Hi, our next product is a robotic lawn mower that works without a buried boundary wire. It's for homeowners with up to 800 m² of lawn, often sloping and full of toys and pets, who won't dig in a cable. We're a consumer brand without a factory, so a contract manufacturer will build it, 60,000 a year. It's a mid-priced product: cost matters, but it has to look finished and last for years outdoors.

It should cut at least 200 mm wide, and the owner sets the cutting height, at least from 35 to 50 mm, without tools and without turning the mower over. It must climb 40% slopes, mow for an hour per charge at about 60 W average draw, and take rain and a garden hose (IP56). Keep it within 720 mm long, 480 mm wide, 470 mm high with everything on it, and under 15 kg so that one person can carry it. It has to see obstacles early and also notice when it touches one. The blades must stop within 2 s when someone presses stop or picks the mower up. Work to IEC 60335-2-107. Owners change blades themselves, and a repair shop must get at the battery without opening the electronics.

Two things are fixed. The charging station gives 25.2 V and up to 3 A through two sprung contacts, one on each side of the mower, 236 mm above the ground, about 265 mm apart and 105 to 205 mm behind its nose. Our navigation beacons talk ultra-wideband at 6.5 GHz and need a clear view of the mower. Both are separate products. How you make it, and who supplies what, is up to you.

# The design

Lengths are in mm. Positions run rearward from the nose (y), sideways from the middle (x) and up from the ground (z).

**What the garden asks of it**

- Slope: at the 15 kg limit on 40% (21.8°), with rolling drag of 0.1 on grass, the push is 147 N × (0.371 + 0.093) = 68 N. On 222 mm wheels that is 68 × 0.111 / 2 = 3.8 N m each.
- Bumps: two thirds of the weight on the drive wheels is 49 N each. I take three times that, 150 N.
- Guard riding on a hump: half the weight, about 75 N upward.
- Energy: one hour at 60 W.

**1. Rear wheels drive and steer; the blades run between the axles**

Two driven wheels at y 463 steer by their speed difference, and two casters carry the nose. Drive at the rear gains load uphill, where front drive would lose it.

The 220 mm blade circle is centred at y 313 and stays (432 − 220) / 2 = 106 mm inside each flank. A 300 mm circle would mow faster, but even at the 480 mm width limit its blades would pass 90 mm from the flank, nearer to toes and fingers. The casters sweep a 68 mm radius, which ends 11 mm ahead of the guard.

**2. A geared motor for each wheel**

A gearless hub motor would have to give 3.8 N m directly, and would be large and heavy. A 42 mm brushless motor with a 150:1 planetary gearbox gives 4 N m rated and 6 N m peak. On the battery it turns at 36 rpm, or 0.42 m/s.

The gearbox shouldn't carry the wheel. A 12 mm stainless shaft runs in two 6001 bearings 30 mm apart, in a housing screwed into the tub's wall. The wheel's middle is 31 mm outside the outer bearing, so a bump gives 150 × 31 / 170 = 27 MPa in the shaft, or 54 if a notch doubles it, against about 190 at the yield of 303 steel.

**3. Light swinging blades on a direct drive**

Three 0.6 mm blades hang on pivots and fold back from a stone, which a rigid bar can't do. At 2,520 rpm each 2.7 g blade pulls with about 17 N. The motor gives 0.25 N m without gears.

With an estimated inertia of 0.0008 kg m² and 0.5 N m peak, braking takes 0.0008 × 264 / 0.5 = 0.4 s.

**4. Cutting height moves the cutter, not the mower**

Raising the casters would need 30 × 317 / 150 = 63 mm of caster travel for 30 mm at the disc. The mower would tilt by 11°, and the cut would differ by 43 mm across the disc.

So motor, disc and guard ride in a cup on two 8 mm rods. A knob under the hatch turns a helical cam: 300° for 30 mm, with seven notches from 60 down to 30 mm. The guard isn't round, so the cup can't be the part that turns. The unit weighs about 1.3 kg. With friction on the rods, lifting it takes about 0.3 N m plus the click. A rubber bellows closes the gap between cup and tub. A hump's 75 N goes through the lower pin into the cam; pin, ramp and guide bushes have still to be worked out for it, also with the push at the guard's edge.

**5. One dry box, opened from below**

The main electronics sit in a tub and lid with a foam seal squeezed from 3.5 to 2.4. Fourteen screws enter from below through columns outside the seal. Screws from above would pierce the visible shell. Lid, shell and sensor head therefore lift off as one wired unit.

The 6 W vision processor sits on a finned aluminium plate in the tub's floor. With about 0.029 m² in still air at 8 W/m²K it warms by some 26 K. What the sun and the other boards add has to be measured.

**6. Seeing, touching, lifting, stopping**

- A panoramic camera under a dome, a 150° front camera and a depth sensor look for obstacles. A whip antenna reaches z 421 for the beacons.
- The bumper floats 5 mm on five rubber posts, and magnets report its movement. At full speed the mower carries 0.5 × 13.4 × 0.42² = 1.2 J, a mean of about 235 N over 5 mm, before any push from the wheels. So the controller slows it to 0.15 m/s for whatever it sees, where the mean is 30 N.
- Each caster stem drops 4 mm when its wheel is unloaded, and a Hall sensor sees that.
- The red key travels 5.5 mm onto a positive-opening switch that opens after 0.8 mm. The press clears a latch, and the controller brakes at once, as it does on a lift. As drawn, the latch only takes away the blade motor's drive 1 s after a press, and a lift doesn't clear it. If the controller failed, the disc would coast after a press (0.0008 × 264 / 0.01 = 21 s with the drag below) and could run on after a lift. So 0.5 s after the press, or once a lift has lasted 0.5 s, the latch itself must cut the blade motor off from the battery and short its windings. The model doesn't have this yet.
- That brake fades with speed. The motor gives 0.5 N m at 8 A, or 0.0625 N m/A, and its rating of 24 V at 2,800 rpm and 4 A then leaves 1.4 Ω. The time constant is 0.0008 × 1.4 / 0.0625² = 0.29 s. With 0.01 N m of drag, my estimate for seal and bearings, the disc would stand after 0.29 × ln(1 + 264 × 0.0625² / (1.4 × 0.01)) = 1.25 s, about 1.8 s in all.

**7. Battery from the station's voltage**

25.2 V means six lithium-ion cells in series. One string of 2 Ah holds 43 Wh, too little for an hour at 60 W. Twelve cells, in six parallel pairs, hold 86 Wh. The pack lies in its own bay behind a six-screw door. Nickel-plated brass wings on the head meet the station's contacts.

A closed bay with a USB socket takes an optional mobile-data module.

**Making it at 60,000 a year**

- Injection moulding for covers and structure, with draft and ribs in place of thick walls: ASA for the painted shell and top frame, PC for hatch and windows, PC-ABS for tub, lid and head, PP for bumper and skirt, PA6-GF30 for motor cup and blade disc, PP-GF30 for wheels and guard.
- Drive housings in PBT-GF30, which hardly swells in the wet; their bearing seats are bored in line after moulding.
- Heat sink: die-cast A380. Gaskets: die-cut, nearly all from foam.
- Charging wings and brackets: stamped. Blades: blanked, hardened and ground. Caster rods: bent. Shafts: turned.
- Bought: motors, cameras, cells, bearings, shaft seals, switches, rubber posts, antenna.

**Cables**

Most long leads in the tub run near its side walls. Head cables pass through one 28 mm opening in the lid. The blade motor's lead has a loop for the height travel. Leads to the upper unit are long enough to plug in with it held 120 mm above the tub.

**Order of assembly**

1. Tub: inserts, guide rods, heat sink, module socket.
2. Wheel drives and caster stems.
3. Cup with blade motor, cam and bridge; then boards and rear skirt.
4. Lid, shell and head as one unit: plug in, lower, screw from below.
5. Knob, top panel, hatch, caster wheels.
6. Bellows, disc hub, guard carrier, bumper, guard.
7. Battery and door, wheels, antenna, disc, blades; then the leak test.

**Service**

One screw frees each blade. Six screws free the battery door. For the electronics, the knob comes off first, then the fourteen screws.

**Check against the brief**

| Target | Verdict |
|---|---|
| 800 m² | 0.42 m/s × 0.22 m × 1.4 h = about 470 m² a charge; with a third lost to overlap and turns, three charges. To be tested |
| Cut 200 wide, 35 to 50 high | Met: 220, and 30 to 60 |
| 40% slope | Not shown: straight uphill at 15 kg it takes 3.8 of 4 N m, but on a guessed drag of 0.1. Above 0.13 the gear motors must be stronger, so drag has to be measured. Turns on the slope and grip on wet grass to be tested |
| One hour at 60 W | 86 / 60 = 1.4 h by sum; average draw to be tested |
| 720 × 480 × 470 | Met as drawn: 650 × 432 × about 420; the soft nose has 70 of length left |
| Under 15 kg | Met as drawn: 13.4 kg, estimated; the parts still to be added have 1.6 kg |
| IP56 | To be tested; the bellows' clamped beads are the seal I trust least |
| Obstacles seen and felt | Sensors provided; detection to be tested |
| Blades stop in 2 s | Stop key or full lift: 0.4 s by sum, to be tested. Missed when only the tail is lifted, which the lift sensors don't see. Missed if the controller fails; the latch brake, once added, would stop the disc in about 1.8 s by sum. Both stopping times, and false stops on uneven lawn, have to be tested |
| Station, beacons | Contacts met: wings at z 235 to 237, y 105 to 208, 262 to 267 across. Radio range to be tested |
| IEC 60335-2-107 | The open safety points below must be solved first; the rest to be tested |
| Blade and battery access | Blades met: one screw each. Battery missed: it comes out with the lid shut, but its plugs are reached through a window into the electronics box, so the door's gasket also keeps the electronics dry. A sealed connector in the bay's roof must replace the window; room for it has to be found. The bay, which breathes through that window, then needs a vent of its own for gas from a failing cell |
| 60,000 a year, mid-priced | Processes suit the volume; not costed, which has to be done before release |
| Years outdoors | Not shown: wear of gears, seals and bellows, battery ageing and sunlight on the plastics to be tested |

Risks I don't accept: the short bumper stroke relies on the cameras. A soft nose must cushion whoever they miss; its depth has to be worked out, and the charging wings, placed from the nose, may have to move. Lifting only the tail leaves the casters loaded, so the lift sensors miss it. The drive wheels must drop and be sensed too, on sprung housings whose travel and seals have to be worked out. Switched off on a slope, only the gears hold the mower. Each gear motor needs a spring-applied brake of at least 147 × 0.371 × 0.111 / 2 / 150 = 0.02 N m on its rotor, which adds length and cost.

**Open points**

The model that follows has none of these yet, and all hold up its release:

- for safety: wheel drop, the latch's brake on the disc, motor brakes, soft nose
- for the brief: battery connector, with the bay's vent

design.py (build123d, millimetres) builds the pieces and their assembly, and ends with product, the parts list, where each made piece names the folder of its shop programs. Its other words: bodies: what moves as one, the first standing still; joins: how the copies of a body hold; joints: a tree, each at 0 in the pose drawn; stops: copies that meet at the end of a range; couples: gears, screws, belts and cables; followers: pushed along until they touch; rolls: how it runs on the floor; springs: their two ends; cables: drawn only; order: each copy with the way it comes from, and how far; show: about six seconds of the product at work; along: threaded on before the wire is fixed; slings: cloth or cord fast to two bodies; limbs: a latch, tab or flap that bends as part of its piece; yearly: how many are made in a year; spec: the ratings, loads, sizes and flows of such a product; drives: what moves each axis; tools: tool points with their payload. Part 1 of 4:

FILE: design.py
"""Wire-free robotic lawn mower, 800 m2 class. x across, y from the nose rearward, z up."""
from functools import cache
from math import copysign, cos, hypot, radians, sin, tan

from build123d import *


WALL, HEAD_T, SHELL_T, SKIN, THIN = 4, 3.5, 3.5, 3, 2.5  # walls of chassis and fenders, head, shell, covers, small mouldings
RIB, DRAFT, RIB_DRAFT = 2, 1, 0.6
PRESS, GLUE = 0.09, 0.2  # a seat in plastic is this much under what is pressed in, and over what is glued in
MAGNET, BUMP_MAGNET, LIFT_MAGNET, HINGE_PIN = (8, 3), (4, 12, 0, 3), (5, 20, 0, 5), (3, 30)
PILOT = {2.9: 2.3, 3.5: 2.8, 4.2: 3.4}  # cored holes for thread-forming screws
CLEAR = {2.9: 3.2, 3: 3.4, 3.5: 3.9, 4: 4.5, 4.2: 4.6}
SHEET, BOARD, SEAL_WASHER = 1.2, 1.6, 1

# Axes
AXLE_Y, WHEEL_R = 463, 111
DISC_Y, CUT_HIGH, CUT_LOW, CUT_WIDTH = 313, 60, 30, 220
LIFT = CUT_HIGH - CUT_LOW
CASTER_X, CASTER_Y, TRAIL, CASTER_R, CASTER_W = 131, 126, 20, 47, 46

# Shell: an outline is the corners (x, y, radius) of its +x half
SHELL_Z, WELL_Z = 121, 186
LEDGE_Z, LEDGE_RISE = 181, 0.1  # the plane that the collar lies on
FLANK = [  # height at the nose, rise toward the tail, outline
    (108, 0, [(150, 6, 52), (203, 133, 150), (206, 500, 60), (150, 590, 40)]),
    (150, 0.04, [(130, 42, 42), (170, 140, 130), (167, 480, 60), (122, 550, 35)]),
    (LEDGE_Z, LEDGE_RISE, [(110, 73, 32), (139, 150, 110), (129, 460, 60), (92, 512, 30)]),
    (203, 0.145, [(93, 98, 25), (113, 160, 90), (98, 444, 55), (68, 482, 25)])]
HAUNCH = [(0, 120, 246, 248, 238), (70, 120, 244.5, 246.5, 236), (125, 126, 239, 240, 228), (160, 133, 237, 233, 219), (190, 138, 236, 224, 206), (230, 143, 236, 211, 188)]  # x, radius over the axle, heights at DECK_Y
DECK_Y, HAUNCH_BLEND, HAUNCH_EDGE = (520, 580, 710), 24, 8
OUTLINE = [  # height, outline: the lip, the faces of the wheel arches and the facets of the tail
    (110, [(145, 19.5, 46), (191, 135, 150), (192.5, 318, 40), (197.5, 338, 15), (197.5, 618, 30), (100, 694, 120)]),
    (165, [(144, 21, 45), (189.8, 136, 149), (191.2, 319, 40), (196.2, 339, 15), (196.2, 586, 30), (92, 671, 120)]),
    (215, [(142, 24, 43), (187, 137, 147), (188.5, 320, 40), (193.5, 340, 15), (193.5, 553, 35), (84, 650, 120)]),
    (240, [(139, 28, 40), (183, 138, 143), (184.5, 321, 40), (189.5, 341, 15), (189.5, 528, 45), (78, 639, 115)]),
    (268, [(131, 38, 35), (170, 140, 135), (171.5, 323, 40), (176.5, 343, 15), (176.5, 494, 55), (70, 626, 105)])]
ARCH_R, TAIL_EDGE = 124, [(650, 214), (577, 172)]
COLLAR_EDGE = [(110, 73, 32), (139, 150, 110), (127, 484, 55), (87, 545, 22)]
COLLAR_CREST, COLLAR_STEP, COLLAR_END = [(194.5, 0.075), (187.8, 0.1)], 214, 524  # crests: height at the nose and rise, ahead of the step and behind it
COLLAR_PEGS = [(50, 84), (128, 190), (124.5, 330), (121, 450)]
HEAD_SCREWS = [(88, 135), (98, 300), (90, 470)]
SHELL_FEET = [(66, 47, 26, 13), (163, 269, 16, 32)]  # x, y, width, length: they stand on brackets of the tub
MAST_X, MAST_Y, MAST_SEAT, MAST_TOP = 95, 577, 238, 421
RAIN_SEAT, RAIN_PITCH = 238, 12

# Rear skirt
SKIRT = [  # height at the nose, rise, outline
    (34, 0.06, [(199, 500, 0), (196, 587, 4), (88, 639, 120)]),
    (109, 0, [(203, 500, 0), (200, 594, 4), (90, 648, 120)]),
    (80, 0.15, [(200, 500, 0), (197, 577, 4), (84, 627, 120)]),
    (-154, 0.575, [(198, 500, 0), (195, 577, 4), (84, 653, 120)])]
SKIRT_SCREW, SKIRT_SEAT, SKIRT_WEB_X, SKIRT_END = (122, 609), 76, 147, 647.2
SKIRT_TAB, SKIRT_TAB_T = (63, 604.5, 150), 2.8  # its upper screws, on bosses of the tub

# Bumper and comb
BUMPER = [(161, 0, 55), (216, 132, 160), (216, 420, 0)]
BUMPER_SIDE = [(-10, 55.5, 0), (130, 52, 0), (353, 52, 7), (352.3, 88.5, 7), (333.6, 89, 6), (333, 125, 0), (-10, 125, 0)]  # y, z, radius
BUMPER_CREASE, BUMPER_TOP, BUMPER_BAND, ARM_Z = 90, 120, 33, 111
MOUNTS, FLOAT = [(0, 64), (153, 205), (153, 306)], 5
POST_D, POST_Z, POST_END = 13, (80, 104), 2.5  # a rubber post's steel ends are this high: a hexagon below, two spanner flats above
BUMP_SENSOR, MAGNET_SEAT = (114, 232), 107
COMB_X, COMB_Z, FINS, FIN_PITCH, COMB_SCREWS, COMB_SEAT = 118, (55, 70, 85), 9, 23.5, [(35, 13), (106, 13)], 73.2

# Tub and lid
FLOOR_Z, BELLY_Z, RIM_Z, LID_Z = 114, 72, 160, 178
TUB = [(97, 74, 14), (110, 98, 20), (111, 146, 8), (134, 157, 10), (131, 200, 40), (119, 380, 200), (119, 596, 14)]
BULGE_Y, SKID = 425, (97, 516, 67)  # skid: inner side, rear end, underside
LID_SCREWS = [(48, 65.5, 0, 1), (112.5, 84.5, -0.88, 0.48), (141, 178, -1, 0), (143, 256, -1.75, 0), (127.5, 408, -1, 0), (127.5, 520, -1, 0), (48, 604.5, 0, -1)]  # x, y, way to the wall
COLUMN_D, COLUMN_BORE, COLUMN_TOP = 12.6, 8.2, 148  # the lid's screws go up through these columns, so that lid, shell and head lift off as one
JIG_HOLES, FLOOR_BOSS = (102.5, 535), (64, 141)
SINK, SINK_HOLE = (56, 85, 216), (0, 144, 64, 64, 6)  # half width, front, rear; the opening over it
SINK_SCREWS = [(49.5, 88), (57.5, 114), (59, 180), (49.5, 209)]
SINK_FINS, SINK_PITCH, SINK_T, PAD_T = 8, 13.2, 4.5, 1.5
SINK_PADS, SINK_KERB = [(39.6, 96), (13.2, 112), (52, 126), (26.4, 170), (26.4, 202), (0, 202)], 128  # ejector pads between the fins; top of the kerb round the opening
FOAM, GASKET_T = 3.5, 2.4  # closed-cell foam, free and squeezed
THIN_FOAM, THIN_FOAM_T, TAPE, TAPE_T = 2, 1.35, 3, 1.85  # free and squeezed
PORT, PORT_TURN, PORT_SCREW = (-93, 176), 20, 24  # cover of the cellular module's port
PORT_BAY, PORT_TOP, USB_EAR = (0, 0, 20, 32, 4), 140, 15  # the module's bay, under a USB type A panel socket
DOOR, DOOR_SCREWS = (0, 540, 181, 86, 12), [(x, y) for x in (0, 79) for y in (492.5, 586.5)]
BAY, BAY_Z, DOOR_SEAT, BAY_WINDOW = (0, 540, 134, 77, 5), 129, 76, (28, 533, 44, 54, 4)
DOOR_KERB, BATTERY_PAD = 88, (57, 8, 40)  # top of the door's kerb; x, width and length of the pads
NECK, NECK_Z, NECK_SCREWS, LOOM_Y, LOOM_D = (0, 285, 60, 110, 16), 184, [(19, 244), (19, 326)], 256, 28
GLANDS, RAIN_CORES, VENT = (95, 570), 2.6, (0, 555)
WIFI_AT = (30, 150)  # x and z of the Wi-Fi antenna on the tub's front wall
LEAD_CLIPS, CLIP_REACH = [(0, 369, 161, 0), (13.9, 423.6, 146, 40)], 8  # the blade motor's lead is clipped to the cup and to the tub: x, y, z, heading

# Boards: centre and underside, outline, screws, plugs
DRIVE_AT, DRIVE_SIZE, DRIVE_HOLES = (0, 540, 141), (180, 84), [(x, y) for x in (-58, 58) for y in (-30, 30)]
BRAIN_AT, BRAIN_SIZE, BRAIN_HOLES = (0, 144, 131), (96, 96), [(x, y) for x in (-40, 40) for y in (-40, 40)]
PANEL_AT, PANEL_SIZE, PANEL_HOLES = (0, 246, 229.4), (116, 54), [(x, y) for x in (-50, 50) for y in (-22, 22)]
RADIO_AT, RADIO_SIZE, RADIO_HOLES = (60, 450, 163), (50, 40), [(-20, -15), (20, 15)]
HALL_SIZE, HALL_SCREW, HALL_PIN, HALL_CHIP = (26, 16), (-8, 3), (-8, -5), (10, 0)
HALL_AT = [(110, 238, 126), (93, 126, 140)]  # bump, lift: each chip lies off its magnet's centre, where the field is steepest
DRIVE_PLUGS = {"battery": (40, 0), "thermistor": (26, 10), "left motor": (36, -33), "right motor": (-36, -33), "blade motor": (0, -33), "left bump": (83, -17), "left lift": (83, -4), "right bump": (-83, -17), "right lift": (-83, -4),
               "radio": (83, 13), "computer": (-83, 13), "main switch": (72, 35), "charge": (22, 34), "stop": (-22, 35), "rain": (-38, 35)}
BRAIN_PLUGS = {"supply": (-40, 20), "cellular": (-40, -6), "panel": (40, 20), "front camera": (-20, 40), "panoramic camera": (0, 40), "depth sensor": (20, 40), "Wi-Fi": (10, -28)}
PANEL_PLUGS, RADIO_PLUGS, HALL_PLUG = {"computer": (0, 9), "speaker": (-28, -14)}, {"drive": (-8, 15), "antenna": (8, 15)}, (1.5, 0)

# Wheel drives: places along the axle
GEAR_D, GEAR_RATIO, MOTOR_X, GEARBOX_X, GEAR_FACE, GEAR_PCD = 42, 150, 8, 54, 107, 52
SPIGOT_D, FLANGE_X, FLANGE_PCD, HOUSING_END = 62, 131, 84, 158
SHAFT_D, JOURNAL_D, SHAFT_FLATS, BEARING_X, SEAL_X = 11.95, 12.01, 9, (110, 140), 151  # the journals are ground to 12 m5, for 6001 bearings
WHEEL_X, WHEEL_W, TREAD_R, RIM_R, WEB_Z, LUGS = 153, 44, 100, 96.5, (23.5, 27), 20
COVER_R, COVER_TOP, HOOKS, HOOK_AT, SPOKES = 87, 53, 4, 30, 24
HUB_BACK = 6  # the housing's nose reaches this far into the wheel

# Casters
ROD_D, ROD_BEND, ROD_SIDE, ROD_KNEE, ROD_TOP, DROP = 8, 12, 34, 102, 149, 4
STEM_BEARINGS, HUB_BEARING, TOWER_D, TOWER_TOP, MAGNET_SPACER = (121, 137), 11, 24, 142, 2
CASTER_SEAT = 19 - PRESS  # for 698 bearings in the wheel and 6800 in the tower
STEM_BUSH, STEM_BUSH_BORE = (120, 145), 8.08  # the stem drops through a plain plastic bush, which turns in the bearings

# Cutting unit
DISC_R, DISC_Z, DISC_HUB_Z, DISC_PCD, PIVOT_R = 93, 63, 67, 27, 82.5
BLADE_W, BLADE_T, BLADE_TAIL, BLADE_Z = 18, 0.6, 11, CUT_HIGH + 0.1
GUARD = [(130, 120, 0), (130, 350, 60), (70, 458, 0)]
GUARD_Y, GUARD_Z, GUARD_PCD = (205, 432), (52, 80.3), 124
CUP_Z, CUP_ID, MOTOR_Z, MOTOR_PCD, RING_PCD = (84, 167.5), 78, 94.5, 54, 65
EAR_Z, GUIDE_X, GUIDE_D, GUIDE_Z, OPENING_D = 149, 69, 8, (105, 171), 87
MOTOR_SPIGOT, LEAD_R = 20, 38.2  # the motor's pilot; where its lead rises in a channel of the cup's wall
AXLE_D, AXLE_END, AXLE_END_Z = 8, (7, 5.5), (74.3, 80)  # the motor's shaft; its end with two flats, from the tip to the shoulder
OVERRUN = 0.5  # the cup is this far from its own stops when the knob meets its stops
BRIDGE_Z = CUP_Z[1] + OVERRUN + 0.05
BELLOWS_R, BELLOWS_T, FOLDS, CLAMP_PCD, CLAMP_SCREWS = (43.5, 55.5, 60), 1.1, 4, 131, (8, 22.5)  # the screws' count and first angle
SEAL_BEAD, SEAL_BEAD_R = 0.6, (38.6, 58.6)  # the height of the half-round beads on the bellows' flanges, and where they run
BRIDGE_LEGS, LEG_Z = [(x, DISC_Y + y) for x in (-66, 66) for y in (-31, 31)], 132
CAM_R, CAM_Z, CAM_TURN, RAMP_T, STEPS = (26, 28.5, 33), 123.5, 300, 3, 6
FOLLOWER_Z, FOLLOWER_D, FOLLOWER_R = (162, 154.5), 4, (30, 50)  # a pin over the cam's ramp and one under it
SPINDLE_D, SPINDLE_FLATS, SPINDLE_Z = 10, 7.5, (131, 246)
KNOB_D, KNOB_Z, KNOB_LUG, DETENT_R, KNOB_WELL = 56, (235, 251), 20, 26.5, 232

# Head
HEAD_FOOT = [(100, 92, 12), (121, 156, 90), (113, 483, 42), (83, 538, 18)]
HEAD_TOP, HEAD_TOP_Z = [(97, 74.5, 12), (122.6, 150, 90), (114.5, 484, 42), (84, 539.5, 18)], 260
ROOF = [(60, 255, 3, 11), (130, 259, 1.2, 15), (260, 258.5, 1, 17), (400, 255.5, 1, 15), (560, 250.5, 1, 10)]  # y, height, fall at x 62, fall at x 122
WINDOW, EYE_Z, EYES = (86, 202, 248), 225, [(-17, 12), (8, 8.6), (22, 5)]  # width, bottom, top; x and diameter
GRILLE_X, GRILLE_Z, GRILLE_PITCH, GRILLE_SLOTS = (55, 92, 84), 209.3, 5.4, 6  # inner end, outer end of the lowest and of the highest slot
WING = [(131, 105), (133.5, 208)]
WING_Z, WING_T, WING_W, WING_SCREWS = 235, 2, 6, [(95, 109), (109, 204)]
BRACKET_Y, BRACKET_Z, BRACKET_SCREWS = 108, 199, [(24, 120)]
FRAME_SCREWS, FRAME_RIBS, TRAY_Z = [(50, y) for y in (112, 186, 282, 362, 448)], (179, 290, 370, 440), 242
TAIL_SCREW, TAIL_SEAT = (52, 521), 232  # two more hold the top frame's tail, from below
RIM_SCREWS = [(97, 123, 233), (104, 240, 230.5), (103, 350, 229), (100, 455, 229)]  # x, y, seat: these draw its sides down on the seal, from below
CORNER_RIB, CORNER_RIB_Z = [(56, 102), (88, 86)], 241  # from the tray to the frame's front corner
MAIN_SWITCH, SWITCH_HOLE = (0, 400), 12.2  # under the hatch
PANEL_X, PANEL_Y, HATCH_Y, LID_T = 62, (97, 198), (200.5, 467), 2.2
DOME_Y, BEZEL_D, BEZEL_Z, DOME_TOP, BEZEL_PCD = 144, 54, (264.5, 268.6), 278.6, 43
HINGE_Y, HINGE_Z, HATCH_OPEN, KNUCKLE_X, FOOT_SCREW, FOOT_T = 208, 252.4, 95, (37, 56.6), (47, 214.5), (2, 3.6)
PANE, LATCH = (0, 251, 72, 38, 5), (0, 456)
KEYS, DISPLAY = [(47, 237), (47, 255)], (0, 250, 64, 30, 1)
SPEAKER, SPEAKER_D, EYE_SLOT, PLUG_HOLE = (-69.6, -3.3), (16, 23, 28), (1, 58, 21), (40, 540)  # the loudspeaker's place on the head's front; its magnet, cone and rim
SPEAKER_SCREWS, LENS_PLAY = [(SPEAKER[0] + x, 110) for x in (-7.5, 7.5)], 0.6
KEY, KEY_TOP, KEY_FLOOR, KEY_TRAVEL, KEY_STEM_X = (0, 492, 68, 40, 6), 261, 236, 5.5, 22
PLUNGER_TOP, PLUNGER_TRAVEL = KEY_FLOOR + 14, 6  # the stop switch's plunger, under the key's ribs; the key meets its floor before the plunger bottoms
DRAINS = [(KEY_STEM_X, KEY[1], KEY_FLOOR, 19), (-KEY_STEM_X, KEY[1], KEY_FLOOR, 19), (33, DISC_Y, KNOB_WELL, 7)]  # pipes through the head: x, y, the floor they drain, their O-ring's bore

# Battery: 6 in series, 2 in parallel
CELL_PITCH, CELL_Z, CELL_L, COLUMNS = 19.6, (89.6, 109.2), 65, 6
CASE, CASE_Z, STRIP_T, BMS_Z = (0, 540, 128, 73, 3), (77, 127), 0.3, 119.8
TAB_W, TAB_L, TAB_BEND, THERMISTORS = 5, 5.5, 0.4, (2, 3)  # each strip's tab is folded over its pad; the columns that carry a thermistor
THERMISTOR_END, HEAT_PADS_Y = 9, 546.5  # where the thermistors' leads rise to the protection board, and where two cores leave it


# ---------------------------------------------------------------- outlines and drafted features
def both(half):
    """A whole outline from the corners (x, y, radius) of its +x half, nose first."""
    return [*half, *[(-x, y, r) for x, y, r in reversed(half)]]


def rect(x, y, wide, long, r=0):
    return [(x + u * wide / 2, y + v * long / 2, r) for u, v in ((1, -1), (1, 1), (-1, 1), (-1, -1))]


def around(radius, count, first=0, x=0, y=0):
    return [(x + radius * cos(radians(first + 360 * k / count)), y + radius * sin(radians(first + 360 * k / count))) for k in range(count)]


def paired(*points):
    return [(side * x, *rest) for x, *rest in points for side in ((1, -1) if x else (1,))]


def contour(corners, z=0, inset=0, rise=0):
    """A closed wire through anticlockwise corners (x, y, radius), moved in by inset, in the plane z + rise * y."""
    count, moved, edges = len(corners), [], []
    for k, (x, y, r) in enumerate(corners):
        here = Vector(x, y)
        a, b = (here - Vector(*corners[k - 1][:2])).normalized(), (Vector(*corners[(k + 1) % count][:2]) - here).normalized()
        p = here + Vector(-a.Y - b.Y, a.X + b.X) * (inset / (1 + a.dot(b)))
        moved.append((Vector(p.X, p.Y, z + rise * p.Y), r and max(r - copysign(1, a.cross(b).Z) * inset, 0.3)))
    bends = []
    for k, (p, r) in enumerate(moved):
        a, b = (moved[k - 1][0] - p).normalized(), (moved[(k + 1) % count][0] - p).normalized()
        half = radians(a.get_angle(b)) / 2
        bends.append((p + a * (r / tan(half)), p + (a + b).normalized() * (r / sin(half) - r), p + b * (r / tan(half))) if r else (p,))
    for k, bend in enumerate(bends):
        if len(bend) > 1:
            edges.append(Edge.make_three_point_arc(*bend))
        edges.append(Edge.make_line(bend[-1], bends[(k + 1) % count][0]))
    return Wire(edges)


def skin(*wires, creased=False):
    """A solid through sections: smooth, or ruled from one to the next."""
    return Solid.make_loft(wires, ruled=creased or len(wires) == 2)


def prism(corners, z0, z1, inset=0, draft=DRAFT):
    """An outline that is true at z0 and narrows by the draft toward z1."""
    return skin(contour(corners, z0, inset), contour(corners, z1, inset + abs(z1 - z0) * tan(radians(draft))))


def peg(x, y, d, z0, z1, draft=DRAFT):
    """A round boss or hole, d across at z0, that narrows by the draft toward z1."""
    high, base = abs(z1 - z0), Plane((x, y, z0), x_dir=(1, 0, 0), z_dir=(0, 0, z1 - z0))
    return Solid.make_cone(d / 2, d / 2 - high * tan(radians(draft)), high, base) if draft else Solid.make_cylinder(d / 2, high, base)


def rod(x, y, d, z0, z1):
    return peg(x, y, d, z0, z1, 0)


def pilot(x, y, screw, mouth, end):
    """The cored hole for a thread-forming screw."""
    return peg(x, y, PILOT[screw] + 0.1, mouth, end, 0.55)


def lead_in(x, y, d, z, way, wide=0.5):
    """The chamfer on the mouth, at z, of a hole that opens up (way 1) or down (-1)."""
    return peg(x, y, d + 2 * wide + 0.2, z + 0.1 * way, z - (wide + 0.1) * way, 45)


def hexagon(across, first=0, x=0, y=0):
    return [(u, v, 0) for u, v in around(across / 2 / cos(radians(30)), 6, first, x, y)]


def rib(a, b, z0, z1, thick=RIB):
    """A rib from a to b in plan, rooted at z0."""
    way = (Vector(*b) - Vector(*a)).normalized()
    side = Vector(way.Y, -way.X) * (thick / 2)
    return prism([(p.X, p.Y, 0) for p in (Vector(*a) + side, Vector(*b) + side, Vector(*b) - side, Vector(*a) - side)], z0, z1, draft=RIB_DRAFT)


def block(x0, x1, y0, y1, z0, z1):
    return Solid.make_box(abs(x1 - x0), abs(y1 - y0), abs(z1 - z0), Plane((min(x0, x1), min(y0, y1), min(z0, z1))))


def turned(profile, x=0, y=0):
    """A solid of revolution about an upright axis, from points (radius, z)."""
    return Solid.revolve(Face(Wire.make_polygon([(x + r, y, z) for r, z in profile])), 360, Axis((x, y, 0), (0, 0, 1)))


def crosswise(corners, x0, x1):
    """A side view of corners (y, z, radius), run across from x0 to x1."""
    return Plane.YZ * prism(corners, x0, x1, draft=0)


def lengthwise(corners, y0, y1, inset=0, draft=0):
    """A front view of corners (x, z, radius), run from y0 to y1."""
    return Plane.XZ * prism(corners, -y0, -y1, inset, draft)


def mirrored(*solids):
    return [*solids, *[s.mirror(Plane.YZ) for s in solids]]


def common(solid, *others):
    for other in others:
        solid = Compound(solid.solids()) & other
    return Compound(solid.solids())


def less(solid, *others):
    return Compound(Compound(solid.solids()).cut(*others).solids())


def union(solid, *others):
    return Compound(solid.fuse(*others).solids())


# ---------------------------------------------------------------- the skin: each form lies `depth` under the outer surface
def haunch(x, radius, *heights, depth=0):
    """The side view of the wheel arch and the rear deck at x."""
    r = radius - depth
    points = [(x, AXLE_Y - r * cos(radians(a)), WHEEL_R + r * sin(radians(a))) for a in (-16, 8, 32, 56, 80)] + [(x, y, z - depth) for y, z in zip(DECK_Y, heights)]
    foot = (x, DECK_Y[-1], points[0][2])
    return Wire([Edge.make_spline(points, parameters=[0, 1, 2, 3, 4, 5.5, 6.7, 9.2]), Edge.make_line(points[-1], foot), Edge.make_line(foot, points[0])])


@cache
def shell_form(depth):
    flanks = skin(*[contour(both(half), z, 1.27 * depth, rise) for z, rise, half in FLANK])
    haunches = skin(*[haunch(*row, depth=depth) for row in [*[(-x, *rest) for x, *rest in HAUNCH[:0:-1]], *HAUNCH]])
    body = common(flanks.fuse(haunches), block(-300, 300, -10, 800, SHELL_Z - 8, 400)).solid()
    crest = max(body.faces().filter_by(GeomType.BSPLINE), key=lambda face: face.bounding_box().size.X)
    body = body.fillet(HAUNCH_BLEND + depth, [edge for edge in crest.edges() if abs(edge.center().X) < 215 and edge.center().Y < 600 and edge.center().Z > SHELL_Z])
    trim = skin(*[contour(both(half), z, 1.05 * depth) for z, half in OUTLINE])
    ledge = skin(contour(both(COLLAR_EDGE), LEDGE_Z - depth, -0.9 - depth, LEDGE_RISE), contour(both(COLLAR_EDGE), LEDGE_Z + 70, -8 - depth, LEDGE_RISE))
    well = skin(contour(both(HEAD_FOOT), WELL_Z - depth, -1.8 - depth), contour(both(HEAD_FOOT), 290, -4.4 - depth))
    seats = [peg(MAST_X, MAST_Y, 45 + 2 * depth, MAST_SEAT - depth, 260, -2), prism(rect(-MAST_X, MAST_Y, 16, 28, 7), RAIN_SEAT - depth, 260, -depth, -2)]
    body = common(body, trim).solid()
    crest = max(body.faces().filter_by(GeomType.BSPLINE).filter_by(lambda face: face.center().Z > 200), key=lambda face: face.bounding_box().size.X)
    body = body.fillet(HAUNCH_EDGE - depth, [edge for edge in crest.edges() if abs(edge.center().X) > 176 or edge.center().Y > 530])
    return less(body, ledge, well, *seats)


def under_shell(lift=0):
    """All that lies below the shell's lower edge: the lip, the wheel arches and the tail."""
    (y1, z1), (y0, z0) = TAIL_EDGE
    slope = (z1 - z0) / (y1 - y0)
    edge = [(-100, 20, 0), (y1 + 120, 20, 0), (y1 + 120, z1 + 120 * slope + lift, 0), (y0 - 60, z0 - 60 * slope + lift, 0), (AXLE_Y, SHELL_Z + lift, 0), (-100, SHELL_Z + lift, 0)]
    return union(crosswise(edge, -300, 300), *mirrored(arch(ARCH_R + lift, 146, 300)))


def arch(radius, x0, x1):
    return Plane.YZ * rod(AXLE_Y, WHEEL_R, 2 * radius, x0, x1)


def above_ledge(lift=0):
    return crosswise([(0, LEDGE_Z + lift, 0), (700, LEDGE_Z + lift + 700 * LEDGE_RISE, 0), (700, 400, 0), (0, 400, 0)], -300, 300)


@cache
def under_roof(depth):
    """All that lies below the crowned top of the head."""
    sections = []
    for y, z, near, far in ROOF:
        half = [(62, near), (92, near + 0.36 * (far - near)), (122, far), (150, 1.65 * far)]
        points = [(x, y, z - depth - fall) for x, fall in [*[(-x, fall) for x, fall in half[::-1]], (0, 0), *half]]
        sides = Wire.make_polygon([points[-1], (150, y, 150), (-150, y, 150), points[0]], close=False)
        sections.append(Wire([Edge.make_spline(points, parameters=[p[0] for p in points]), *sides.edges()]))
    return skin(*sections)


def head_outline(z, front=0):
    """The head's outline at a height; its walls lean out toward the top."""
    share = (z - WELL_Z) / (HEAD_TOP_Z - WELL_Z)
    (x, y, r), *rest = [tuple(a + (b - a) * share for a, b in zip(p, q)) for p, q in zip(HEAD_FOOT, HEAD_TOP)]
    return both([(x, y + front, r), *rest])


def head_form(depth, low=None):
    low = low or WELL_Z + depth
    walls = skin(*[contour(head_outline(z, 0.25 * depth), z, depth) for z in (low, HEAD_TOP_Z)])
    return Solid(Shell([Face(face.outer_wire()) if face.is_planar else face for face in walls.faces()]))


def face_y(z):
    """Where the head's front lies at a height."""
    return head_outline(z)[0][1]


FACE = Plane((0, face_y(EYE_Z), EYE_Z), x_dir=(1, 0, 0), z_dir=(0, WELL_Z - HEAD_TOP_Z, HEAD_TOP[0][1] - HEAD_FOOT[0][1]))  # z points out of the head's front


BEHIND_FACE = 1.25 * HEAD_T * -FACE.z_dir.Y  # the head's front wall


def collar_form(depth):
    """The sloping band round the head, whose forward part stands higher."""
    edge = both(COLLAR_EDGE)
    bands = [skin(contour(edge, LEDGE_Z - 8, -0.2, LEDGE_RISE), contour(edge, LEDGE_Z + 0.9 - depth, 0, LEDGE_RISE), contour(head_outline(202), z - depth, 0.6, rise), creased=True) for z, rise in COLLAR_CREST]
    return union(common(bands[0], block(-200, 200, 0, COLLAR_STEP - depth, 0, 400)), common(bands[1], block(-200, 200, COLLAR_STEP - depth, 600, 0, 400)))


def bumper_outside(depth):
    return skin(*[contour(both(BUMPER), z, inset) for z, inset in ((44, depth - 0.2), (BUMPER_CREASE - 0.33 * depth, 1.5 + depth), (BUMPER_TOP - depth, 24 + 0.5 * depth))], creased=True)


def bumper_form(depth):
    opening = [*BUMPER[:2], (BUMPER[2][0], 500, 0)]
    return less(bumper_outside(depth), prism(both(opening), 40, 125, BUMPER_BAND + 1.2 - depth, -DRAFT))


def skirt_form(depth):
    rings = [contour(both(half), z + depth * (k == 0), 1.1 * depth, rise) for k, (z, rise, half) in enumerate(SKIRT)]
    return skin(*rings, creased=True)


def tub_form(depth):
    lean = (RIM_Z - FLOOR_Z) * tan(radians(RIB_DRAFT)) * (1 - 2 * depth / WALL)  # above the floor both faces of the wall draw upward
    walls = skin(contour(both(TUB), 60, depth + 1), contour(both(TUB), FLOOR_Z, depth), contour(both(TUB), RIM_Z + depth, depth + lean), creased=True)
    side = [(0, FLOOR_Z + depth, 0), (BULGE_Y + depth, FLOOR_Z + depth, 0), (BULGE_Y + 1 + depth, BELLY_Z + depth, 36 - depth), (640, BELLY_Z + depth, 0), (640, 200, 0), (0, 200, 0)]
    skids = mirrored(prism(rect(SKID[0] + 25, (BULGE_Y + 1.5 + SKID[1]) / 2, 51.5, SKID[1] - BULGE_Y - 1.5, 5), FLOOR_Z + 6, SKID[2] + depth, depth))
    bay = [prism(rect(*BAY), DOOR_SEAT - 1, BAY_Z + depth, -depth - 0.9), door_form(BELLY_Z - 1, DOOR_SEAT + depth, -0.4 - depth), *[peg(x, y, 14 + 1.2 * depth, BELLY_Z - 1, 100 + 0.6 * depth) for x, y in paired(JIG_HOLES)]]
    return less(common(walls, union(crosswise(side, -200, 200), *skids)), *bay)


def door_form(z0, z1, inset=0):
    return union(prism(rect(*DOOR), z0, z1, inset), *[peg(x, y, 12 - 2 * inset, z0, z1) for x, y in paired(*DOOR_SCREWS)])


def lid_form(depth):
    dome = prism(both(TUB), RIM_Z - 4, LID_Z - depth, 2.5 + depth)
    return union(dome, prism(rect(*NECK), LID_Z - 6, NECK_Z - depth, depth))


def guard_form(depth):
    low, high = GUARD_Z
    return skin(contour(both(GUARD), low - 1, 0.85 * depth - 3), contour(both(GUARD), high - depth, 14 + 0.6 * depth))


def frame_form(depth):
    """The top frame, with the tray under the hatch, the knob's well and the stop key's pocket."""
    tray = prism(tray_outline(), TRAY_Z - depth, 270, -0.3 - depth, -DRAFT)
    grip = prism(rect(0, 474, 2 * PANEL_X - 4, 36, 12), TRAY_Z + 3 - depth, 270, 3 - depth, -14)
    pockets = [peg(0, DISC_Y, KNOB_D + 16 + 2 * depth, KNOB_WELL - depth, 260, -DRAFT), prism(rect(*KEY), KEY_FLOOR - depth, 270, -0.45 - depth, -RIB_DRAFT)]
    return less(common(prism(both(HEAD_TOP), 215, 265, -1.6 - 4 * depth, 0), under_roof(depth)), tray, grip, *pockets)


def tray_outline():
    return both([(PANEL_X, PANEL_Y[0], 16), (PANEL_X, HATCH_Y[1], 8)])


# ---------------------------------------------------------------- outer covers
def make_shell():
    with BuildPart() as shell:
        add(shell_form(0))
        feet = [less(prism(rect(*foot, 3), SHELL_Z - 1, 190, draft=-RIB_DRAFT), prism(rect(*foot, 3), SHELL_Z - 1, 190, 1.4, RIB_DRAFT)) for foot in paired(*SHELL_FEET)]
        add(less(shell_form(SHELL_T), *feet), mode=Mode.SUBTRACT)
        add(under_shell(), mode=Mode.SUBTRACT)
        with BuildSketch(Plane.XY.offset(WELL_Z + 1)):
            with Locations((0, 315)):
                RectangleRounded(150, 400, 20)  # window for the lid's neck
            with Locations(*paired(*HEAD_SCREWS)):
                Circle(CLEAR[4.2] / 2)
        extrude(amount=-SHELL_T - 2, mode=Mode.SUBTRACT)
        add([rod(x, y, 3.2, ledge_z(y) - SHELL_T - 1, ledge_z(y) + 1) for x, y in paired(*COLLAR_PEGS)], mode=Mode.SUBTRACT)
        add([rod(MAST_X, MAST_Y, 16.3, MAST_SEAT - SHELL_T - 1, MAST_SEAT + 1), *[rod(x, y, CLEAR[3], RAIN_SEAT - SHELL_T - 1, RAIN_SEAT + 1) for x, y in RAIN_STUDS]], mode=Mode.SUBTRACT)
    return shell.part


def ledge_z(y):
    return LEDGE_Z + LEDGE_RISE * y


RAIN_STUDS = [(-MAST_X, MAST_Y + way * RAIN_PITCH / 2) for way in (-1, 1)]


def make_collar():
    opening = both([head_outline(z)[k] for k, z in enumerate((202, 208, 238, 241))])  # each corner at the height of the crest there
    with BuildPart() as collar:
        add(common(collar_form(0), above_ledge()))
        add(collar_form(2.4), mode=Mode.SUBTRACT)
        add([common(peg(x, y, 2.9, ledge_z(y) - 2.5, ledge_z(y) + 14, -0.55), collar_form(1.2)) for x, y in paired(*COLLAR_PEGS)])
        add([prism(opening, 180, 260, -0.6, 0), block(-200, 200, COLLAR_END, 600, 200, 260)], mode=Mode.SUBTRACT)
    return collar.part


def arms():
    """Each bumper mount, with the ends of its three ribs on the bumper's wall."""
    side = [((x, y), [(214, y + reach * (way < 0 or k == 0 or 0.6) * way) for way in (-1, 0, 1)]) for k, (x, y), reach in zip((0, 1), MOUNTS[1:], (38, 34))]
    return [(MOUNTS[0], [(-32, 28), (0, 28), (32, 28)]), *side, *[((-x, y), [(-u, v) for u, v in ends[::-1]]) for (x, y), ends in side]]


def make_bumper():
    inside = union(bumper_form(WALL / 2), common(bumper_outside(WALL / 2), block(-300, 300, -10, 500, 0, ARM_Z - WALL / 2)))
    ribs, webs = [], []
    for (x, y), ends in arms():
        out = Vector(copysign(1, x), 0) if x else Vector(0, -1)
        across, centre = Vector(-out.Y, out.X), Vector(x, y)
        knees = [Vector(copysign(194, x), v) if x else Vector(u, v) for u, v in ends]
        starts = [centre + across * (12.8 * way) + out * (12.8 * (way == 0) + 2 * (way != 0)) for way in (-1, 0, 1)]
        ribs += [rib(tuple(a)[:2], tuple(b + (b - a).normalized())[:2], BUMPER_TOP, 82, 2.4) for a, b in zip(starts, knees)]
        ribs += [rib((copysign(192, x), v), (copysign(216, x), v), BUMPER_TOP, 81, 2.6) for _, v in ends if x]
        plan = [starts[0] - across * 2 - out * 2, knees[0] - across * 2, knees[2] + across * 2, starts[2] + across * 2 - out * 2]
        webs.append(common(prism([(p.X, p.Y, 0) for p in plan], ARM_Z - WALL, ARM_Z, draft=0), prism(both(BUMPER), 100, 115, BUMPER_BAND - 1, 0)))
    ribs += mirrored(rib((184, 331.2), (216, 331.2), BUMPER_TOP, 78, 2.8), rib((COMB_X + 2.2, 0), (COMB_X + 2.2, 30.6), BUMPER_TOP, 57, 3), rib((170, 28), (147, 44), BUMPER_TOP, 92), rib((205, 100), (176, 112), BUMPER_TOP, 100))
    ribs += [rib((-COMB_X - 2, 29), (COMB_X + 2, 29), BUMPER_TOP, 81, 2.6), *[peg(x, y, 8.4, 112, COMB_SEAT + SKIN, RIB_DRAFT) for x, y in paired(*COMB_SCREWS)]]
    ribs += mirrored(*[rib((190, y + v), (216, y + v), BUMPER_TOP, 88) for _, y in MOUNTS[1:] for v in (-9.5, 9.5)])
    with BuildPart() as bumper:
        add(bumper_form(0))
        add([bumper_form(WALL), prism(both([*BUMPER[:2], (216, 500, 0)]), 30, ARM_Z - WALL, BUMPER_BAND - 5, 0)], mode=Mode.SUBTRACT)
        add([common(one, inside) for one in ribs])
        add(webs)
        add([turned([(0, ARM_Z), (14.5, ARM_Z), (14.5, ARM_Z - WALL), (14.15, POST_Z[0] - WALL), (8.6, POST_Z[0] - WALL), (8.5, POST_Z[0] - 10), (0, POST_Z[0] - 10)], x, y) for x, y in paired(*MOUNTS)])
        add(mirrored(prism([(BUMP_SENSOR[0] - 9, BUMP_SENSOR[1] - 1, 4), (146, 198, 0), (156, 212, 0), (BUMP_SENSOR[0], BUMP_SENSOR[1] + 9, 4)], ARM_Z - WALL, ARM_Z, draft=0), peg(*BUMP_SENSOR, 17, ARM_Z, MAGNET_SEAT - THIN), peg(*BUMP_SENSOR, 7.4, MAGNET_SEAT - 1, MAGNET_SEAT - 9.5)))  # tongues for the magnets
        bore = POST_D + 2 * FLOAT - 2 * (POST_Z[1] - POST_Z[0]) * tan(radians(RIB_DRAFT))
        for x, y in paired(*MOUNTS):
            add([peg(x, y, bore, POST_Z[0], ARM_Z + 1, -RIB_DRAFT), rod(x, y, CLEAR[4], 70, POST_Z[0] + 1), peg(x, y, 12.9, POST_Z[0] - WALL, 69, -0.5)], mode=Mode.SUBTRACT)
            points = [prism(hexagon(POST_D + 0.2, first, x, y), POST_Z[0], POST_Z[0] + 4, draft=-3) for first in (0, 30)]
            add(less(peg(x, y, 19, POST_Z[0], POST_Z[0] + POST_END - 0.2), *points))  # a twelve-point socket holds the post's foot against its screw
        add([one for x, y in paired(BUMP_SENSOR) for one in (peg(x, y, BUMP_MAGNET[1] + GLUE, MAGNET_SEAT, ARM_Z + 1, -DRAFT), pilot(x, y, 2.9, MAGNET_SEAT + 1, MAGNET_SEAT - 7.5))] + [pilot(x, y, 3.5, COMB_SEAT + 2, 98.5) for x, y in paired(*COMB_SCREWS)], mode=Mode.SUBTRACT)
        add(comb_notch(), mode=Mode.SUBTRACT)
        add(crosswise(BUMPER_SIDE, -300, 300), mode=Mode.INTERSECT)
    return bumper.part


def comb_notch(inset=0, y0=-20, y1=6):
    return lengthwise(both([(COMB_X + 0.7, 30, 0), (COMB_X - 0.4, COMB_Z[2], 10)]), y0, y1, inset)


def make_comb():
    tip, floor, top = COMB_Z
    with BuildPart() as comb:
        add(prism(rect(0, 14.7, 2 * COMB_X - 1, 24.6), floor, top + 2))
        add(prism(rect(0, 14.7, 2 * COMB_X + 9, 19), floor + SKIN, top + 3, draft=-DRAFT), mode=Mode.SUBTRACT)
        add([comb_notch(0.35, 0, 30)], mode=Mode.INTERSECT)
        add(block(-COMB_X, COMB_X, 15, 30, floor + 8, top + 5), mode=Mode.SUBTRACT)
        for k in range(FINS):
            x = (k - (FINS - 1) / 2) * FIN_PITCH
            add(skin(*[contour(rect(x, (front + back) / 2, thick, back - front), z) for z, thick, front, back in ((tip, 1.7, 1.2, 5), (floor, 2.9, 0.3, 23))]))
            add(skin(*[contour(rect(x, (front + 4) / 2, thick, 4 - front), z) for z, thick, front in ((floor, 2.9, 0.3), (top - 0.6, 2.2, 1.4))]))
        add([peg(x, y, 12, floor + 1, COMB_SEAT + SKIN) for x, y in paired(*COMB_SCREWS)])
        add([one for x, y in paired(*COMB_SCREWS) for one in (peg(x, y, 7.6, floor - 1, COMB_SEAT), rod(x, y, CLEAR[3.5], floor, top))], mode=Mode.SUBTRACT)
    return comb.part


def skirt_front(lift=0):
    """What the skirt leaves free ahead of it: the wheels, the tub, and the shell's tail above."""
    (y1, z1), (y0, z0) = TAIL_EDGE
    slope = (z1 - z0) / (y1 - y0)
    top = crosswise([(500, z0 - 77 * slope - 0.4 - lift, 0), (720, z0 + 143 * slope - 0.4 - lift, 0), (720, 400, 0), (500, 400, 0)], -300, 300)
    return [arch(ARCH_R + 3 + lift, -300, 300), block(-300, 300, 400, 584 + lift, 0, WHEEL_R), top, prism(both([(190, 480, 0), (140, 597, 3), (112, 601, 3), (106, 622, 4), (60, 629, 60)]), 50, 84, draft=0)]

def make_skirt():
    inside = skirt_form(WALL / 2)
    with BuildPart() as skirt:
        add(skirt_form(0))
        add(skirt_form(WALL), mode=Mode.SUBTRACT)
        add([*skirt_front(), block(-100, 100, SKIRT_END, 700, 50, 250)], mode=Mode.SUBTRACT)
        webs = [Plane.XZ * rib((x, 86), (x, 158), -660, -front, thick) for x, front, thick in paired((SKIRT_WEB_X, 570, 3.6), (24, 612, 2.4), (76, 606, 2.6))]
        shelves = [Plane.XZ * prism(rect(x, z + SKIRT_TAB_T / 2, 14, 2.68), -y + 5, -660, draft=-RIB_DRAFT) for x, y, z in paired(SKIRT_TAB)]
        pads = [block(x - 6, x + 6, y - 6, 640, 72, SKIRT_SEAT) for x, y in paired(SKIRT_SCREW)]
        add([common(one, inside) for one in webs + shelves + pads])
        add([rod(x, y, CLEAR[3.5], z - 4, z + 5) for x, y, z in paired(SKIRT_TAB)], mode=Mode.SUBTRACT)
        add([one for x, y in paired(SKIRT_SCREW) for one in (rod(x, y, CLEAR[3.5], 60, SKIRT_SEAT + 1), rod(x, y, 7.6, 60, SKIRT_SEAT - 4))], mode=Mode.SUBTRACT)
    return skirt.part


def mast_base_form(depth):
    cone = peg(0, 0, 44 - 2 * depth, -depth, 39 - depth, 5)
    return less(cone, peg(0, 0, 25.6 + 2 * depth, 7 - depth, 41, -RIB_DRAFT), prism(rect(0, 0, 17.5 + 2 * depth, 60), 9 - depth, 41, draft=-3))


def make_mast_base():
    with BuildPart() as base:
        add(mast_base_form(0))
        add(mast_base_form(1.9), mode=Mode.SUBTRACT)
        add(peg(0, 0, 21, 6, 0))
        add(peg(0, 0, 16.3, 8, -1, -0.5), mode=Mode.SUBTRACT)
    return base.part


def make_rain_holder():
    with BuildPart() as holder:
        add(prism(rect(0, 0, 15.6, 27.6, 6.8), 0, 3))
        with Locations((0, -RAIN_PITCH / 2, 3), (0, RAIN_PITCH / 2, 3)):
            Hole(CLEAR[3] / 2)
        add(rib((-6, 0), (6, 0), 3, 4.5, 1.4))  # keeps a film of dew from bridging the studs
    return holder.part


# ---------------------------------------------------------------- chassis
PORT_AT = Location((*PORT, 0), (0, 0, PORT_TURN))


def port_screws():
    return [tuple((PORT_AT * Pos(0, way * PORT_SCREW)).position)[:2] for way in (-1, 1)]


def usb_screws():
    return [tuple((PORT_AT * Pos(way * USB_EAR, 0)).position)[:2] for way in (-1, 1)]


RADIO = Location((*RADIO_AT[:2], RADIO_AT[2] + BOARD), (0, 180, 0))  # it hangs under the lid with its sockets down


def on_radio(point):
    return tuple((RADIO * Pos(*point)).position)[:2]


def on_board(at, holes):
    return [(at[0] + x, at[1] + y) for x, y in holes]


def hall_places():
    return [Location((side * x, y, z), (0, 0, 90 - 90 * side)) for x, y, z in HALL_AT for side in (1, -1)]


def hall_points(point):
    return [tuple((place * Pos(*point)).position) for place in hall_places()]


def clip_places():
    return [Location((x, y, z), (0, 0, heading)) for x, y, z, heading in LEAD_CLIPS]


def clip_bosses():
    """The top of the boss under each clip."""
    return [tuple((place * Pos(-CLIP_REACH, 0, -3.2)).position) for place in clip_places()]


def guide_seats(y, floor, mouth):
    """Blind seats for the guide rods, with lead-ins: one is round, and the other lets its rod find the cup's pitch."""
    d, way = GUIDE_D + 0.15, copysign(1, mouth - floor)
    slot = skin(*[contour(rect(-GUIDE_X, y, d + 0.8, d, d / 2 - 0.1), z, inset) for z, inset in ((floor, 0), (mouth - 0.7 * way, 0), (mouth + 0.1 * way, -0.8))], creased=True)
    return [rod(GUIDE_X, y, d, floor, mouth), lead_in(GUIDE_X, y, d, mouth, way, 0.7), slot]


AXLES = [Location(Plane((0, AXLE_Y, WHEEL_R), x_dir=(0, -1, 0), z_dir=(side, 0, 0))) for side in (1, -1)]  # z points out along the axle


def make_tub():
    inner, rear, cup_stop = FLOOR_Z + 1, paired(SKIRT_SCREW), EAR_Z - LIFT - OVERRUN - 0.05
    columns = [(side * x, y, side * u, v) for x, y, u, v in LID_SCREWS for side in (1, -1)]
    with BuildPart() as tub:
        add(tub_form(0))
        # outside the wall: the lid's columns, the casters' towers and shelves, the bumper's outriggers, the skirt's legs
        outside = [one for x, y, u, v in columns for one in (peg(x, y, COLUMN_D, FLOOR_Z, COLUMN_TOP, RIB_DRAFT), rib((x, y), (x + 10 * u, y + 10 * v), FLOOR_Z, COLUMN_TOP - 2, 2.4))]
        outside += [one for x, y, z in paired(SKIRT_TAB) for one in (peg(x, y, 9.4, FLOOR_Z, z, RIB_DRAFT), rib((x, y), (x, y - 10), FLOOR_Z, z - 2, 2.4))]
        outside += mirrored(rib((116.5, 563), (143, 590), FLOOR_Z, 86, 2.6), rib((79, 594), (79, 603), FLOOR_Z, 84, 2.4))
        shelf = prism([(105, 100, 0), (146, 110, 10), (151, 140, 10), (132, 163, 0), (105, 163, 0)], FLOOR_Z, FLOOR_Z + WALL, draft=0)
        stays = [rib((CASTER_X, CASTER_Y), end, inner, TOWER_TOP - 12, 2.4) for end in ((109, 106), (109, 126), (109, 143), (128, 156))]
        outside += mirrored(shelf, peg(CASTER_X, CASTER_Y, TOWER_D + 1, FLOOR_Z, TOWER_TOP - 5, RIB_DRAFT), rod(CASTER_X, CASTER_Y, TOWER_D, TOWER_TOP - 6, TOWER_TOP), *stays)
        for x, y in paired(*MOUNTS):
            out = Vector(copysign(1, x), 0) if x else Vector(0, -1)
            across, root = Vector(-out.Y, out.X), Vector(x, y) - out * (31 if x else 12)
            tip = Vector(x, y) + out * 9
            outside += [prism([(p.X, p.Y, r) for p, r in ((root - across * 17, 0), (tip - across * 9, 7), (tip + across * 9, 7), (root + across * 17, 0))], FLOOR_Z, FLOOR_Z + WALL, draft=0), peg(x, y, POST_D, POST_Z[1], inner, -RIB_DRAFT)]
            outside += [rib(tuple(root + across * 13 * way)[:2], tuple(tip - out * 7 + across * 7 * way)[:2], inner, FLOOR_Z + 16) for way in (-1, 1)]
        outside += [one for x, y in rear for one in (peg(x, y, 9.6, FLOOR_Z, SKIRT_SEAT, RIB_DRAFT), rib((x, y), (copysign(108, x), 590), FLOOR_Z, 84, 2.6))]
        (nose_x, nose_y, *_), (flank_x, flank_y, *_) = SHELL_FEET
        brackets = [[(20, 55, 0), (nose_x - 17, 55, 2), (nose_x - 16, nose_y - 7.5, 4), (nose_x + 16, nose_y - 7.5, 4), (nose_x + 17, 55, 2), (103, 55, 10), (111, 100, 0), (20, 100, 0)], rect(flank_x - 16, flank_y, 50, 36, 4)]
        outside += mirrored(*[prism(plan, FLOOR_Z, FLOOR_Z + WALL, draft=0) for plan in brackets], *[prism(rect(*foot, 3), inner, SHELL_Z, -0.2) for foot in SHELL_FEET])
        outside += mirrored(*[rib((120, flank_y + y), (flank_x - 7, flank_y + y), inner, FLOOR_Z + 6.5) for y in (0, 13)])
        collar = [peg(0, 0, 71.2, 116, FLANGE_X), *[one for x, y in around(FLANGE_PCD / 2, 4, 45) for one in (peg(x, y, 9.4, 116, FLANGE_X), rib((0.8 * x, 0.8 * y), (x, y), 116, FLANGE_X - 1))]]
        add(outside + [axle * one for axle in AXLES for one in collar])
        add(tub_form(WALL), mode=Mode.SUBTRACT)
        # on the floor: blind bosses for screws from below, then bosses for boards and the lift
        below = [(x, y, 8, FLOOR_Z + 14) for x, y in paired(*SINK_SCREWS) + around(CLAMP_PCD / 2, *CLAMP_SCREWS, 0, DISC_Y)] + [(x, y, 7, FLOOR_Z + 11.5) for x, y in port_screws()]
        above = [(x, y, BRAIN_AT[2]) for x, y in on_board(BRAIN_AT, BRAIN_HOLES)] + hall_points(HALL_SCREW) + clip_bosses()[1:]
        bosses = [peg(x, y, d, inner, top) for x, y, d, top in below] + [peg(x, y, 6.6, top, inner, -RIB_DRAFT) for x, y, top in above]
        bosses += [one for x, y, top in hall_points(HALL_PIN) for one in (peg(x, y, 3.4, top, inner, -RIB_DRAFT), rod(x, y, 1.9, top, top + 2.5))]
        bosses += [peg(x, y, 8.4, inner, LEG_Z) for x, y in BRIDGE_LEGS] + [peg(x, y, 6.8, BAY_Z + 1, DRIVE_AT[2]) for x, y in on_board(DRIVE_AT, DRIVE_HOLES)]
        bosses += [peg(x, y, 6.6, PORT_TOP, inner, -RIB_DRAFT) for x, y in usb_screws()] + [PORT_AT * prism(rect(*PORT_BAY), inner, PORT_TOP, -2.8, RIB_DRAFT)]
        bosses += [prism(rect(*SINK_HOLE), inner, SINK_KERB, -3, RIB_DRAFT)] + [peg(x, y, 9, inner, FLOOR_Z - 4.6) for x, y in paired(FLOOR_BOSS)]
        bosses += [peg(x, y, 8.6, DOOR_SEAT + 1, DOOR_SEAT + 9.5) for x, y in paired(*DOOR_SCREWS)]
        bosses += [one for x, y in paired((GUIDE_X, DISC_Y)) for one in (peg(x, y, 14, inner, FLOOR_Z - 12), peg(x, y, 14, inner, cup_stop))]
        ribs = mirrored(*[rib(a, b, FLOOR_Z + 1, FLOOR_Z - 4.5) for a, b in (((42, 57), (96, 57)), ((24, 77), (88, 77)), ((87, 57), (87, 113)), ((104, 99), (70, 160)), ((66, 108), (87, 108)), (FLOOR_BOSS, (77.6, 146.4)))])
        ribs += mirrored(*[rib((30, y), end, inner, SINK_KERB - 0.5, 2.6) for y, end in zip((111.5, 176.5), SINK_SCREWS[1:3])])  # with the kerb, they carry the gasket's push to the screws
        ribs += [rib((-side, y), (side, y), inner, FLOOR_Z + 22, 2.6) for y, side in ((218, 127.5), (252, 125), (374, 117.6), (398, 117), (422, 117))]
        ribs = [less(one, prism(rect(0, 374, 32, 10), FLOOR_Z + 8, RIM_Z, draft=-5)) for one in ribs]  # a notch for the blade motor's lead at the lowest cut
        ribs += mirrored(*[rib((x, front), (x, rear), inner, FLOOR_Z + 21.5, 2.6) for x, front, rear in ((84, 218, 422), (40, 218, 252), (40, 374, 422))], *[rib((84, y), (side, y), inner, FLOOR_Z + 21, 2.6) for y, side in ((292, 122.5), (334, 119.8))])
        ribs += mirrored(*[less(rib((71, y), (116.5, y), BELLY_Z + 2, FLOOR_Z + 12, 2.8), door_form(BELLY_Z, DOOR_SEAT + 2, -2)) for y in (520.5, 560)])
        ribs += mirrored(rib((84, DISC_Y - 27), (84, DISC_Y + 27), inner, CUP_Z[1], 3))  # keep the looms off the moving cup
        add(bosses + ribs)
        holes = [pilot(x, y, 3.5 if d > 7 else 2.9, FLOOR_Z - 1, top - 2) for x, y, d, top in below] + [pilot(x, y, 2.9, top + 1, max(top - 24, inner + 2)) for x, y, top in above]
        holes += [pilot(x, y, 3.5, LEG_Z + 1, inner + 2) for x, y in BRIDGE_LEGS] + [pilot(x, y, 2.9, DRIVE_AT[2] + 1, BAY_Z + SKIN) for x, y in on_board(DRIVE_AT, DRIVE_HOLES)]
        holes += [one for x, y, *_ in columns for one in (rod(x, y, CLEAR[3.5], FLOOR_Z, COLUMN_TOP + 1), peg(x, y, COLUMN_BORE, FLOOR_Z - 1, COLUMN_TOP - WALL, RIB_DRAFT))]
        holes += [one for x, y, z in paired(SKIRT_TAB) for one in (pilot(x, y, 3.5, z + 1, z - 13), peg(x, y, 4.8, FLOOR_Z - 1, z - 15, RIB_DRAFT))]
        holes += [pilot(x, y, 2.9, PORT_TOP + 1, inner + 3) for x, y in usb_screws()] + [peg(x, y, 4.6, FLOOR_Z + WALL + 1, FLOOR_Z - 1.6) for x, y in paired(FLOOR_BOSS)]
        holes += [one for x, y in rear for one in (pilot(x, y, 3.5, SKIRT_SEAT - 1, SKIRT_SEAT + 14), peg(x, y, 4.8, FLOOR_Z + 1, SKIRT_SEAT + 16, RIB_DRAFT))]
        holes += [rod(x, y, 5, POST_Z[1] - 1, POST_Z[1] + 10) for x, y in paired(*MOUNTS)] + [rod(x, y, 4, DOOR_SEAT - 1, DOOR_SEAT + 7) for x, y in paired(*DOOR_SCREWS)]
        holes += [prism(rect(*foot, 3), FLOOR_Z - 1, SHELL_Z + 1, 2.6) for foot in paired(*SHELL_FEET)]
        holes += guide_seats(DISC_Y, GUIDE_Z[0], cup_stop)
        (low, high), seat = STEM_BEARINGS, CASTER_SEAT / 2
        tower = [(0, FLOOR_Z - 1), (9.8, FLOOR_Z - 1), (9.7, low - 0.5), (seat, low), (seat, low + 5), (8.2, low + 5), (8.35, high), (seat, high), (seat, TOWER_TOP - 0.4), (9.9, TOWER_TOP + 0.1), (0, TOWER_TOP + 0.1)]
        holes += [turned(tower, x, y) for x, y in paired((CASTER_X, CASTER_Y))]
        holes += [rod(0, DISC_Y, OPENING_D, FLOOR_Z - 1, FLOOR_Z + WALL + 1), prism(rect(*SINK_HOLE), FLOOR_Z - 1, SINK_KERB + 1, draft=-RIB_DRAFT), PORT_AT * prism(rect(*PORT_BAY), FLOOR_Z - 1, PORT_TOP + 1, draft=-RIB_DRAFT)]
        holes += [prism(rect(*BAY_WINDOW), BAY_Z - 1, BAY_Z + WALL + 1, draft=0)]  # two fingers reach the battery's plugs through it
        add(holes, mode=Mode.SUBTRACT)
        add([axle * one for axle in AXLES for one in (motor_bore(), *[pilot(x, y, 4.2, FLANGE_X + 1, 117.8) for x, y in around(FLANGE_PCD / 2, 4, 45)])], mode=Mode.SUBTRACT)
    return tub.part


def motor_bore():
    r = SPIGOT_D / 2
    return turned([(0, 113), (r + 0.15, 113), (r + 0.3, FLANGE_X - 3.6), (r + 2, FLANGE_X - 3.6), (r + 2, FLANGE_X - 0.6), (r + 2.4, FLANGE_X + 0.1), (0, FLANGE_X + 0.1)])


def make_lid():
    groove = RIM_Z + GASKET_T
    with BuildPart() as lid:
        add([lid_form(0), prism(both(TUB), RIM_Z, groove + SKIN, -2.7), prism(both(TUB), RIM_Z, RIM_Z - 3, -2.7)])
        add([one for x, y, u, v in LID_SCREWS for one in mirrored(peg(x, y, 10, RIM_Z, RIM_Z + WALL), rib((x, y), (x + 8 * u, y + 8 * v), RIM_Z, RIM_Z + WALL, 7))])
        add([peg(x, y, 9.4, WELL_Z - SHELL_T, LID_Z - 1, -DRAFT) for x, y in paired(*HEAD_SCREWS)])
        add([rib((-side, y), (side, y), LID_Z - 1, LID_Z + 4, 2.4) for y, side in ((110, 94), (160, 108), (200, 108), (220, 108), (350, 104), (380, 104), (410, 104), (440, 104), (500, 100), (530, 100))])
        add(mirrored(*[rib((x, 110), (x, 530), LID_Z - 1, LID_Z + 3.6, 2.4) for x in (42, 72)]))
        add([lid_form(WALL), block(-200, 200, 0, 700, RIM_Z - 9, RIM_Z - 3), less(prism(both(TUB), RIM_Z - 4, groove, -0.7), prism(both(TUB), RIM_Z - 4, groove, WALL + 0.4, -DRAFT))], mode=Mode.SUBTRACT)
        add([one for x, y in paired(*NECK_SCREWS) for one in (peg(x, y, 8, NECK_Z - 1, WELL_Z), peg(x, y, 8, NECK_Z - 1, LID_Z))])
        add(peg(*NECK[:2], 8, NECK_Z - 1, WELL_Z))  # like the bosses, it limits the gasket's squeeze
        add([peg(x, y, 8.4, RIM_Z, COLUMN_TOP) for x, y, *_ in paired(*LID_SCREWS)] + [peg(*on_radio(at), 6.8, LID_Z - 1, RADIO_AT[2] + BOARD) for at in RADIO_HOLES])
        holes = [pilot(x, y, 3.5, COLUMN_TOP - 1, RIM_Z + 1.5) for x, y, *_ in paired(*LID_SCREWS)] + [pilot(*on_radio(at), 2.9, RADIO_AT[2] + 1, LID_Z - SKIN) for at in RADIO_HOLES]
        holes += [peg(x, y, CLEAR[d] + 0.15, LID_Z - WALL - 1, WELL_Z + 1, 0.55) for places, d in ((HEAD_SCREWS, 4.2), (NECK_SCREWS, 3.5)) for x, y in paired(*places)]
        holes += [rod(x, y, d, LID_Z - WALL - 1, NECK_Z + 1) for x, y, d in [(0, LOOM_Y, LOOM_D), (0, DISC_Y, 14), (*VENT, 8), *paired((*GLANDS, 8))]]
        add([*holes, peg(*NECK[:2], 5, NECK_Z - WALL - 1, WELL_Z - WALL)], mode=Mode.SUBTRACT)
    return lid.part


def make_lid_seal():
    with BuildPart() as seal:
        with BuildSketch():
            add(Face(contour(both(TUB), inset=-0.3)))
            add(Face(contour(both(TUB), inset=WALL)), mode=Mode.SUBTRACT)
        extrude(amount=FOAM)
    return seal.part


def gasket(outer, inner, thick, holes=()):
    with BuildPart() as sheet:
        with BuildSketch():
            add(Face(contour(outer)))
            for corners in inner:
                add(Face(contour(corners)), mode=Mode.SUBTRACT)
            for x, y, d in holes:
                with Locations((x, y)):
                    Circle(d / 2, mode=Mode.SUBTRACT)
        extrude(amount=thick)
    return sheet.part


def make_neck_gasket():
    return gasket(rect(0, 0, 56, 106, 14), [], 3, [(x, y - NECK[1], d) for x, y, d in paired((0, LOOM_Y, LOOM_D + 2), (0, DISC_Y, 16), *[(*at, 8.4) for at in (*NECK_SCREWS, NECK[:2])])])


def make_sink_gasket():
    return gasket(rect(0, 0, 78, 78, 11), [rect(0, 0, 63.7, 63.7, 6)], FOAM)


def make_door_gasket():
    return gasket(rect(0, 0, 146, 85.6, 8), [rect(0, 0, 134.7, 77.7, 5)], THIN_FOAM)


def make_port_gasket():
    return gasket(rect(0, 0, 28, 40, 7), [rect(0, 0, 19.7, 31.7, 4)], FOAM)


def make_battery_pad():
    return gasket(rect(0, 0, *BATTERY_PAD[1:], 2), [], 3)
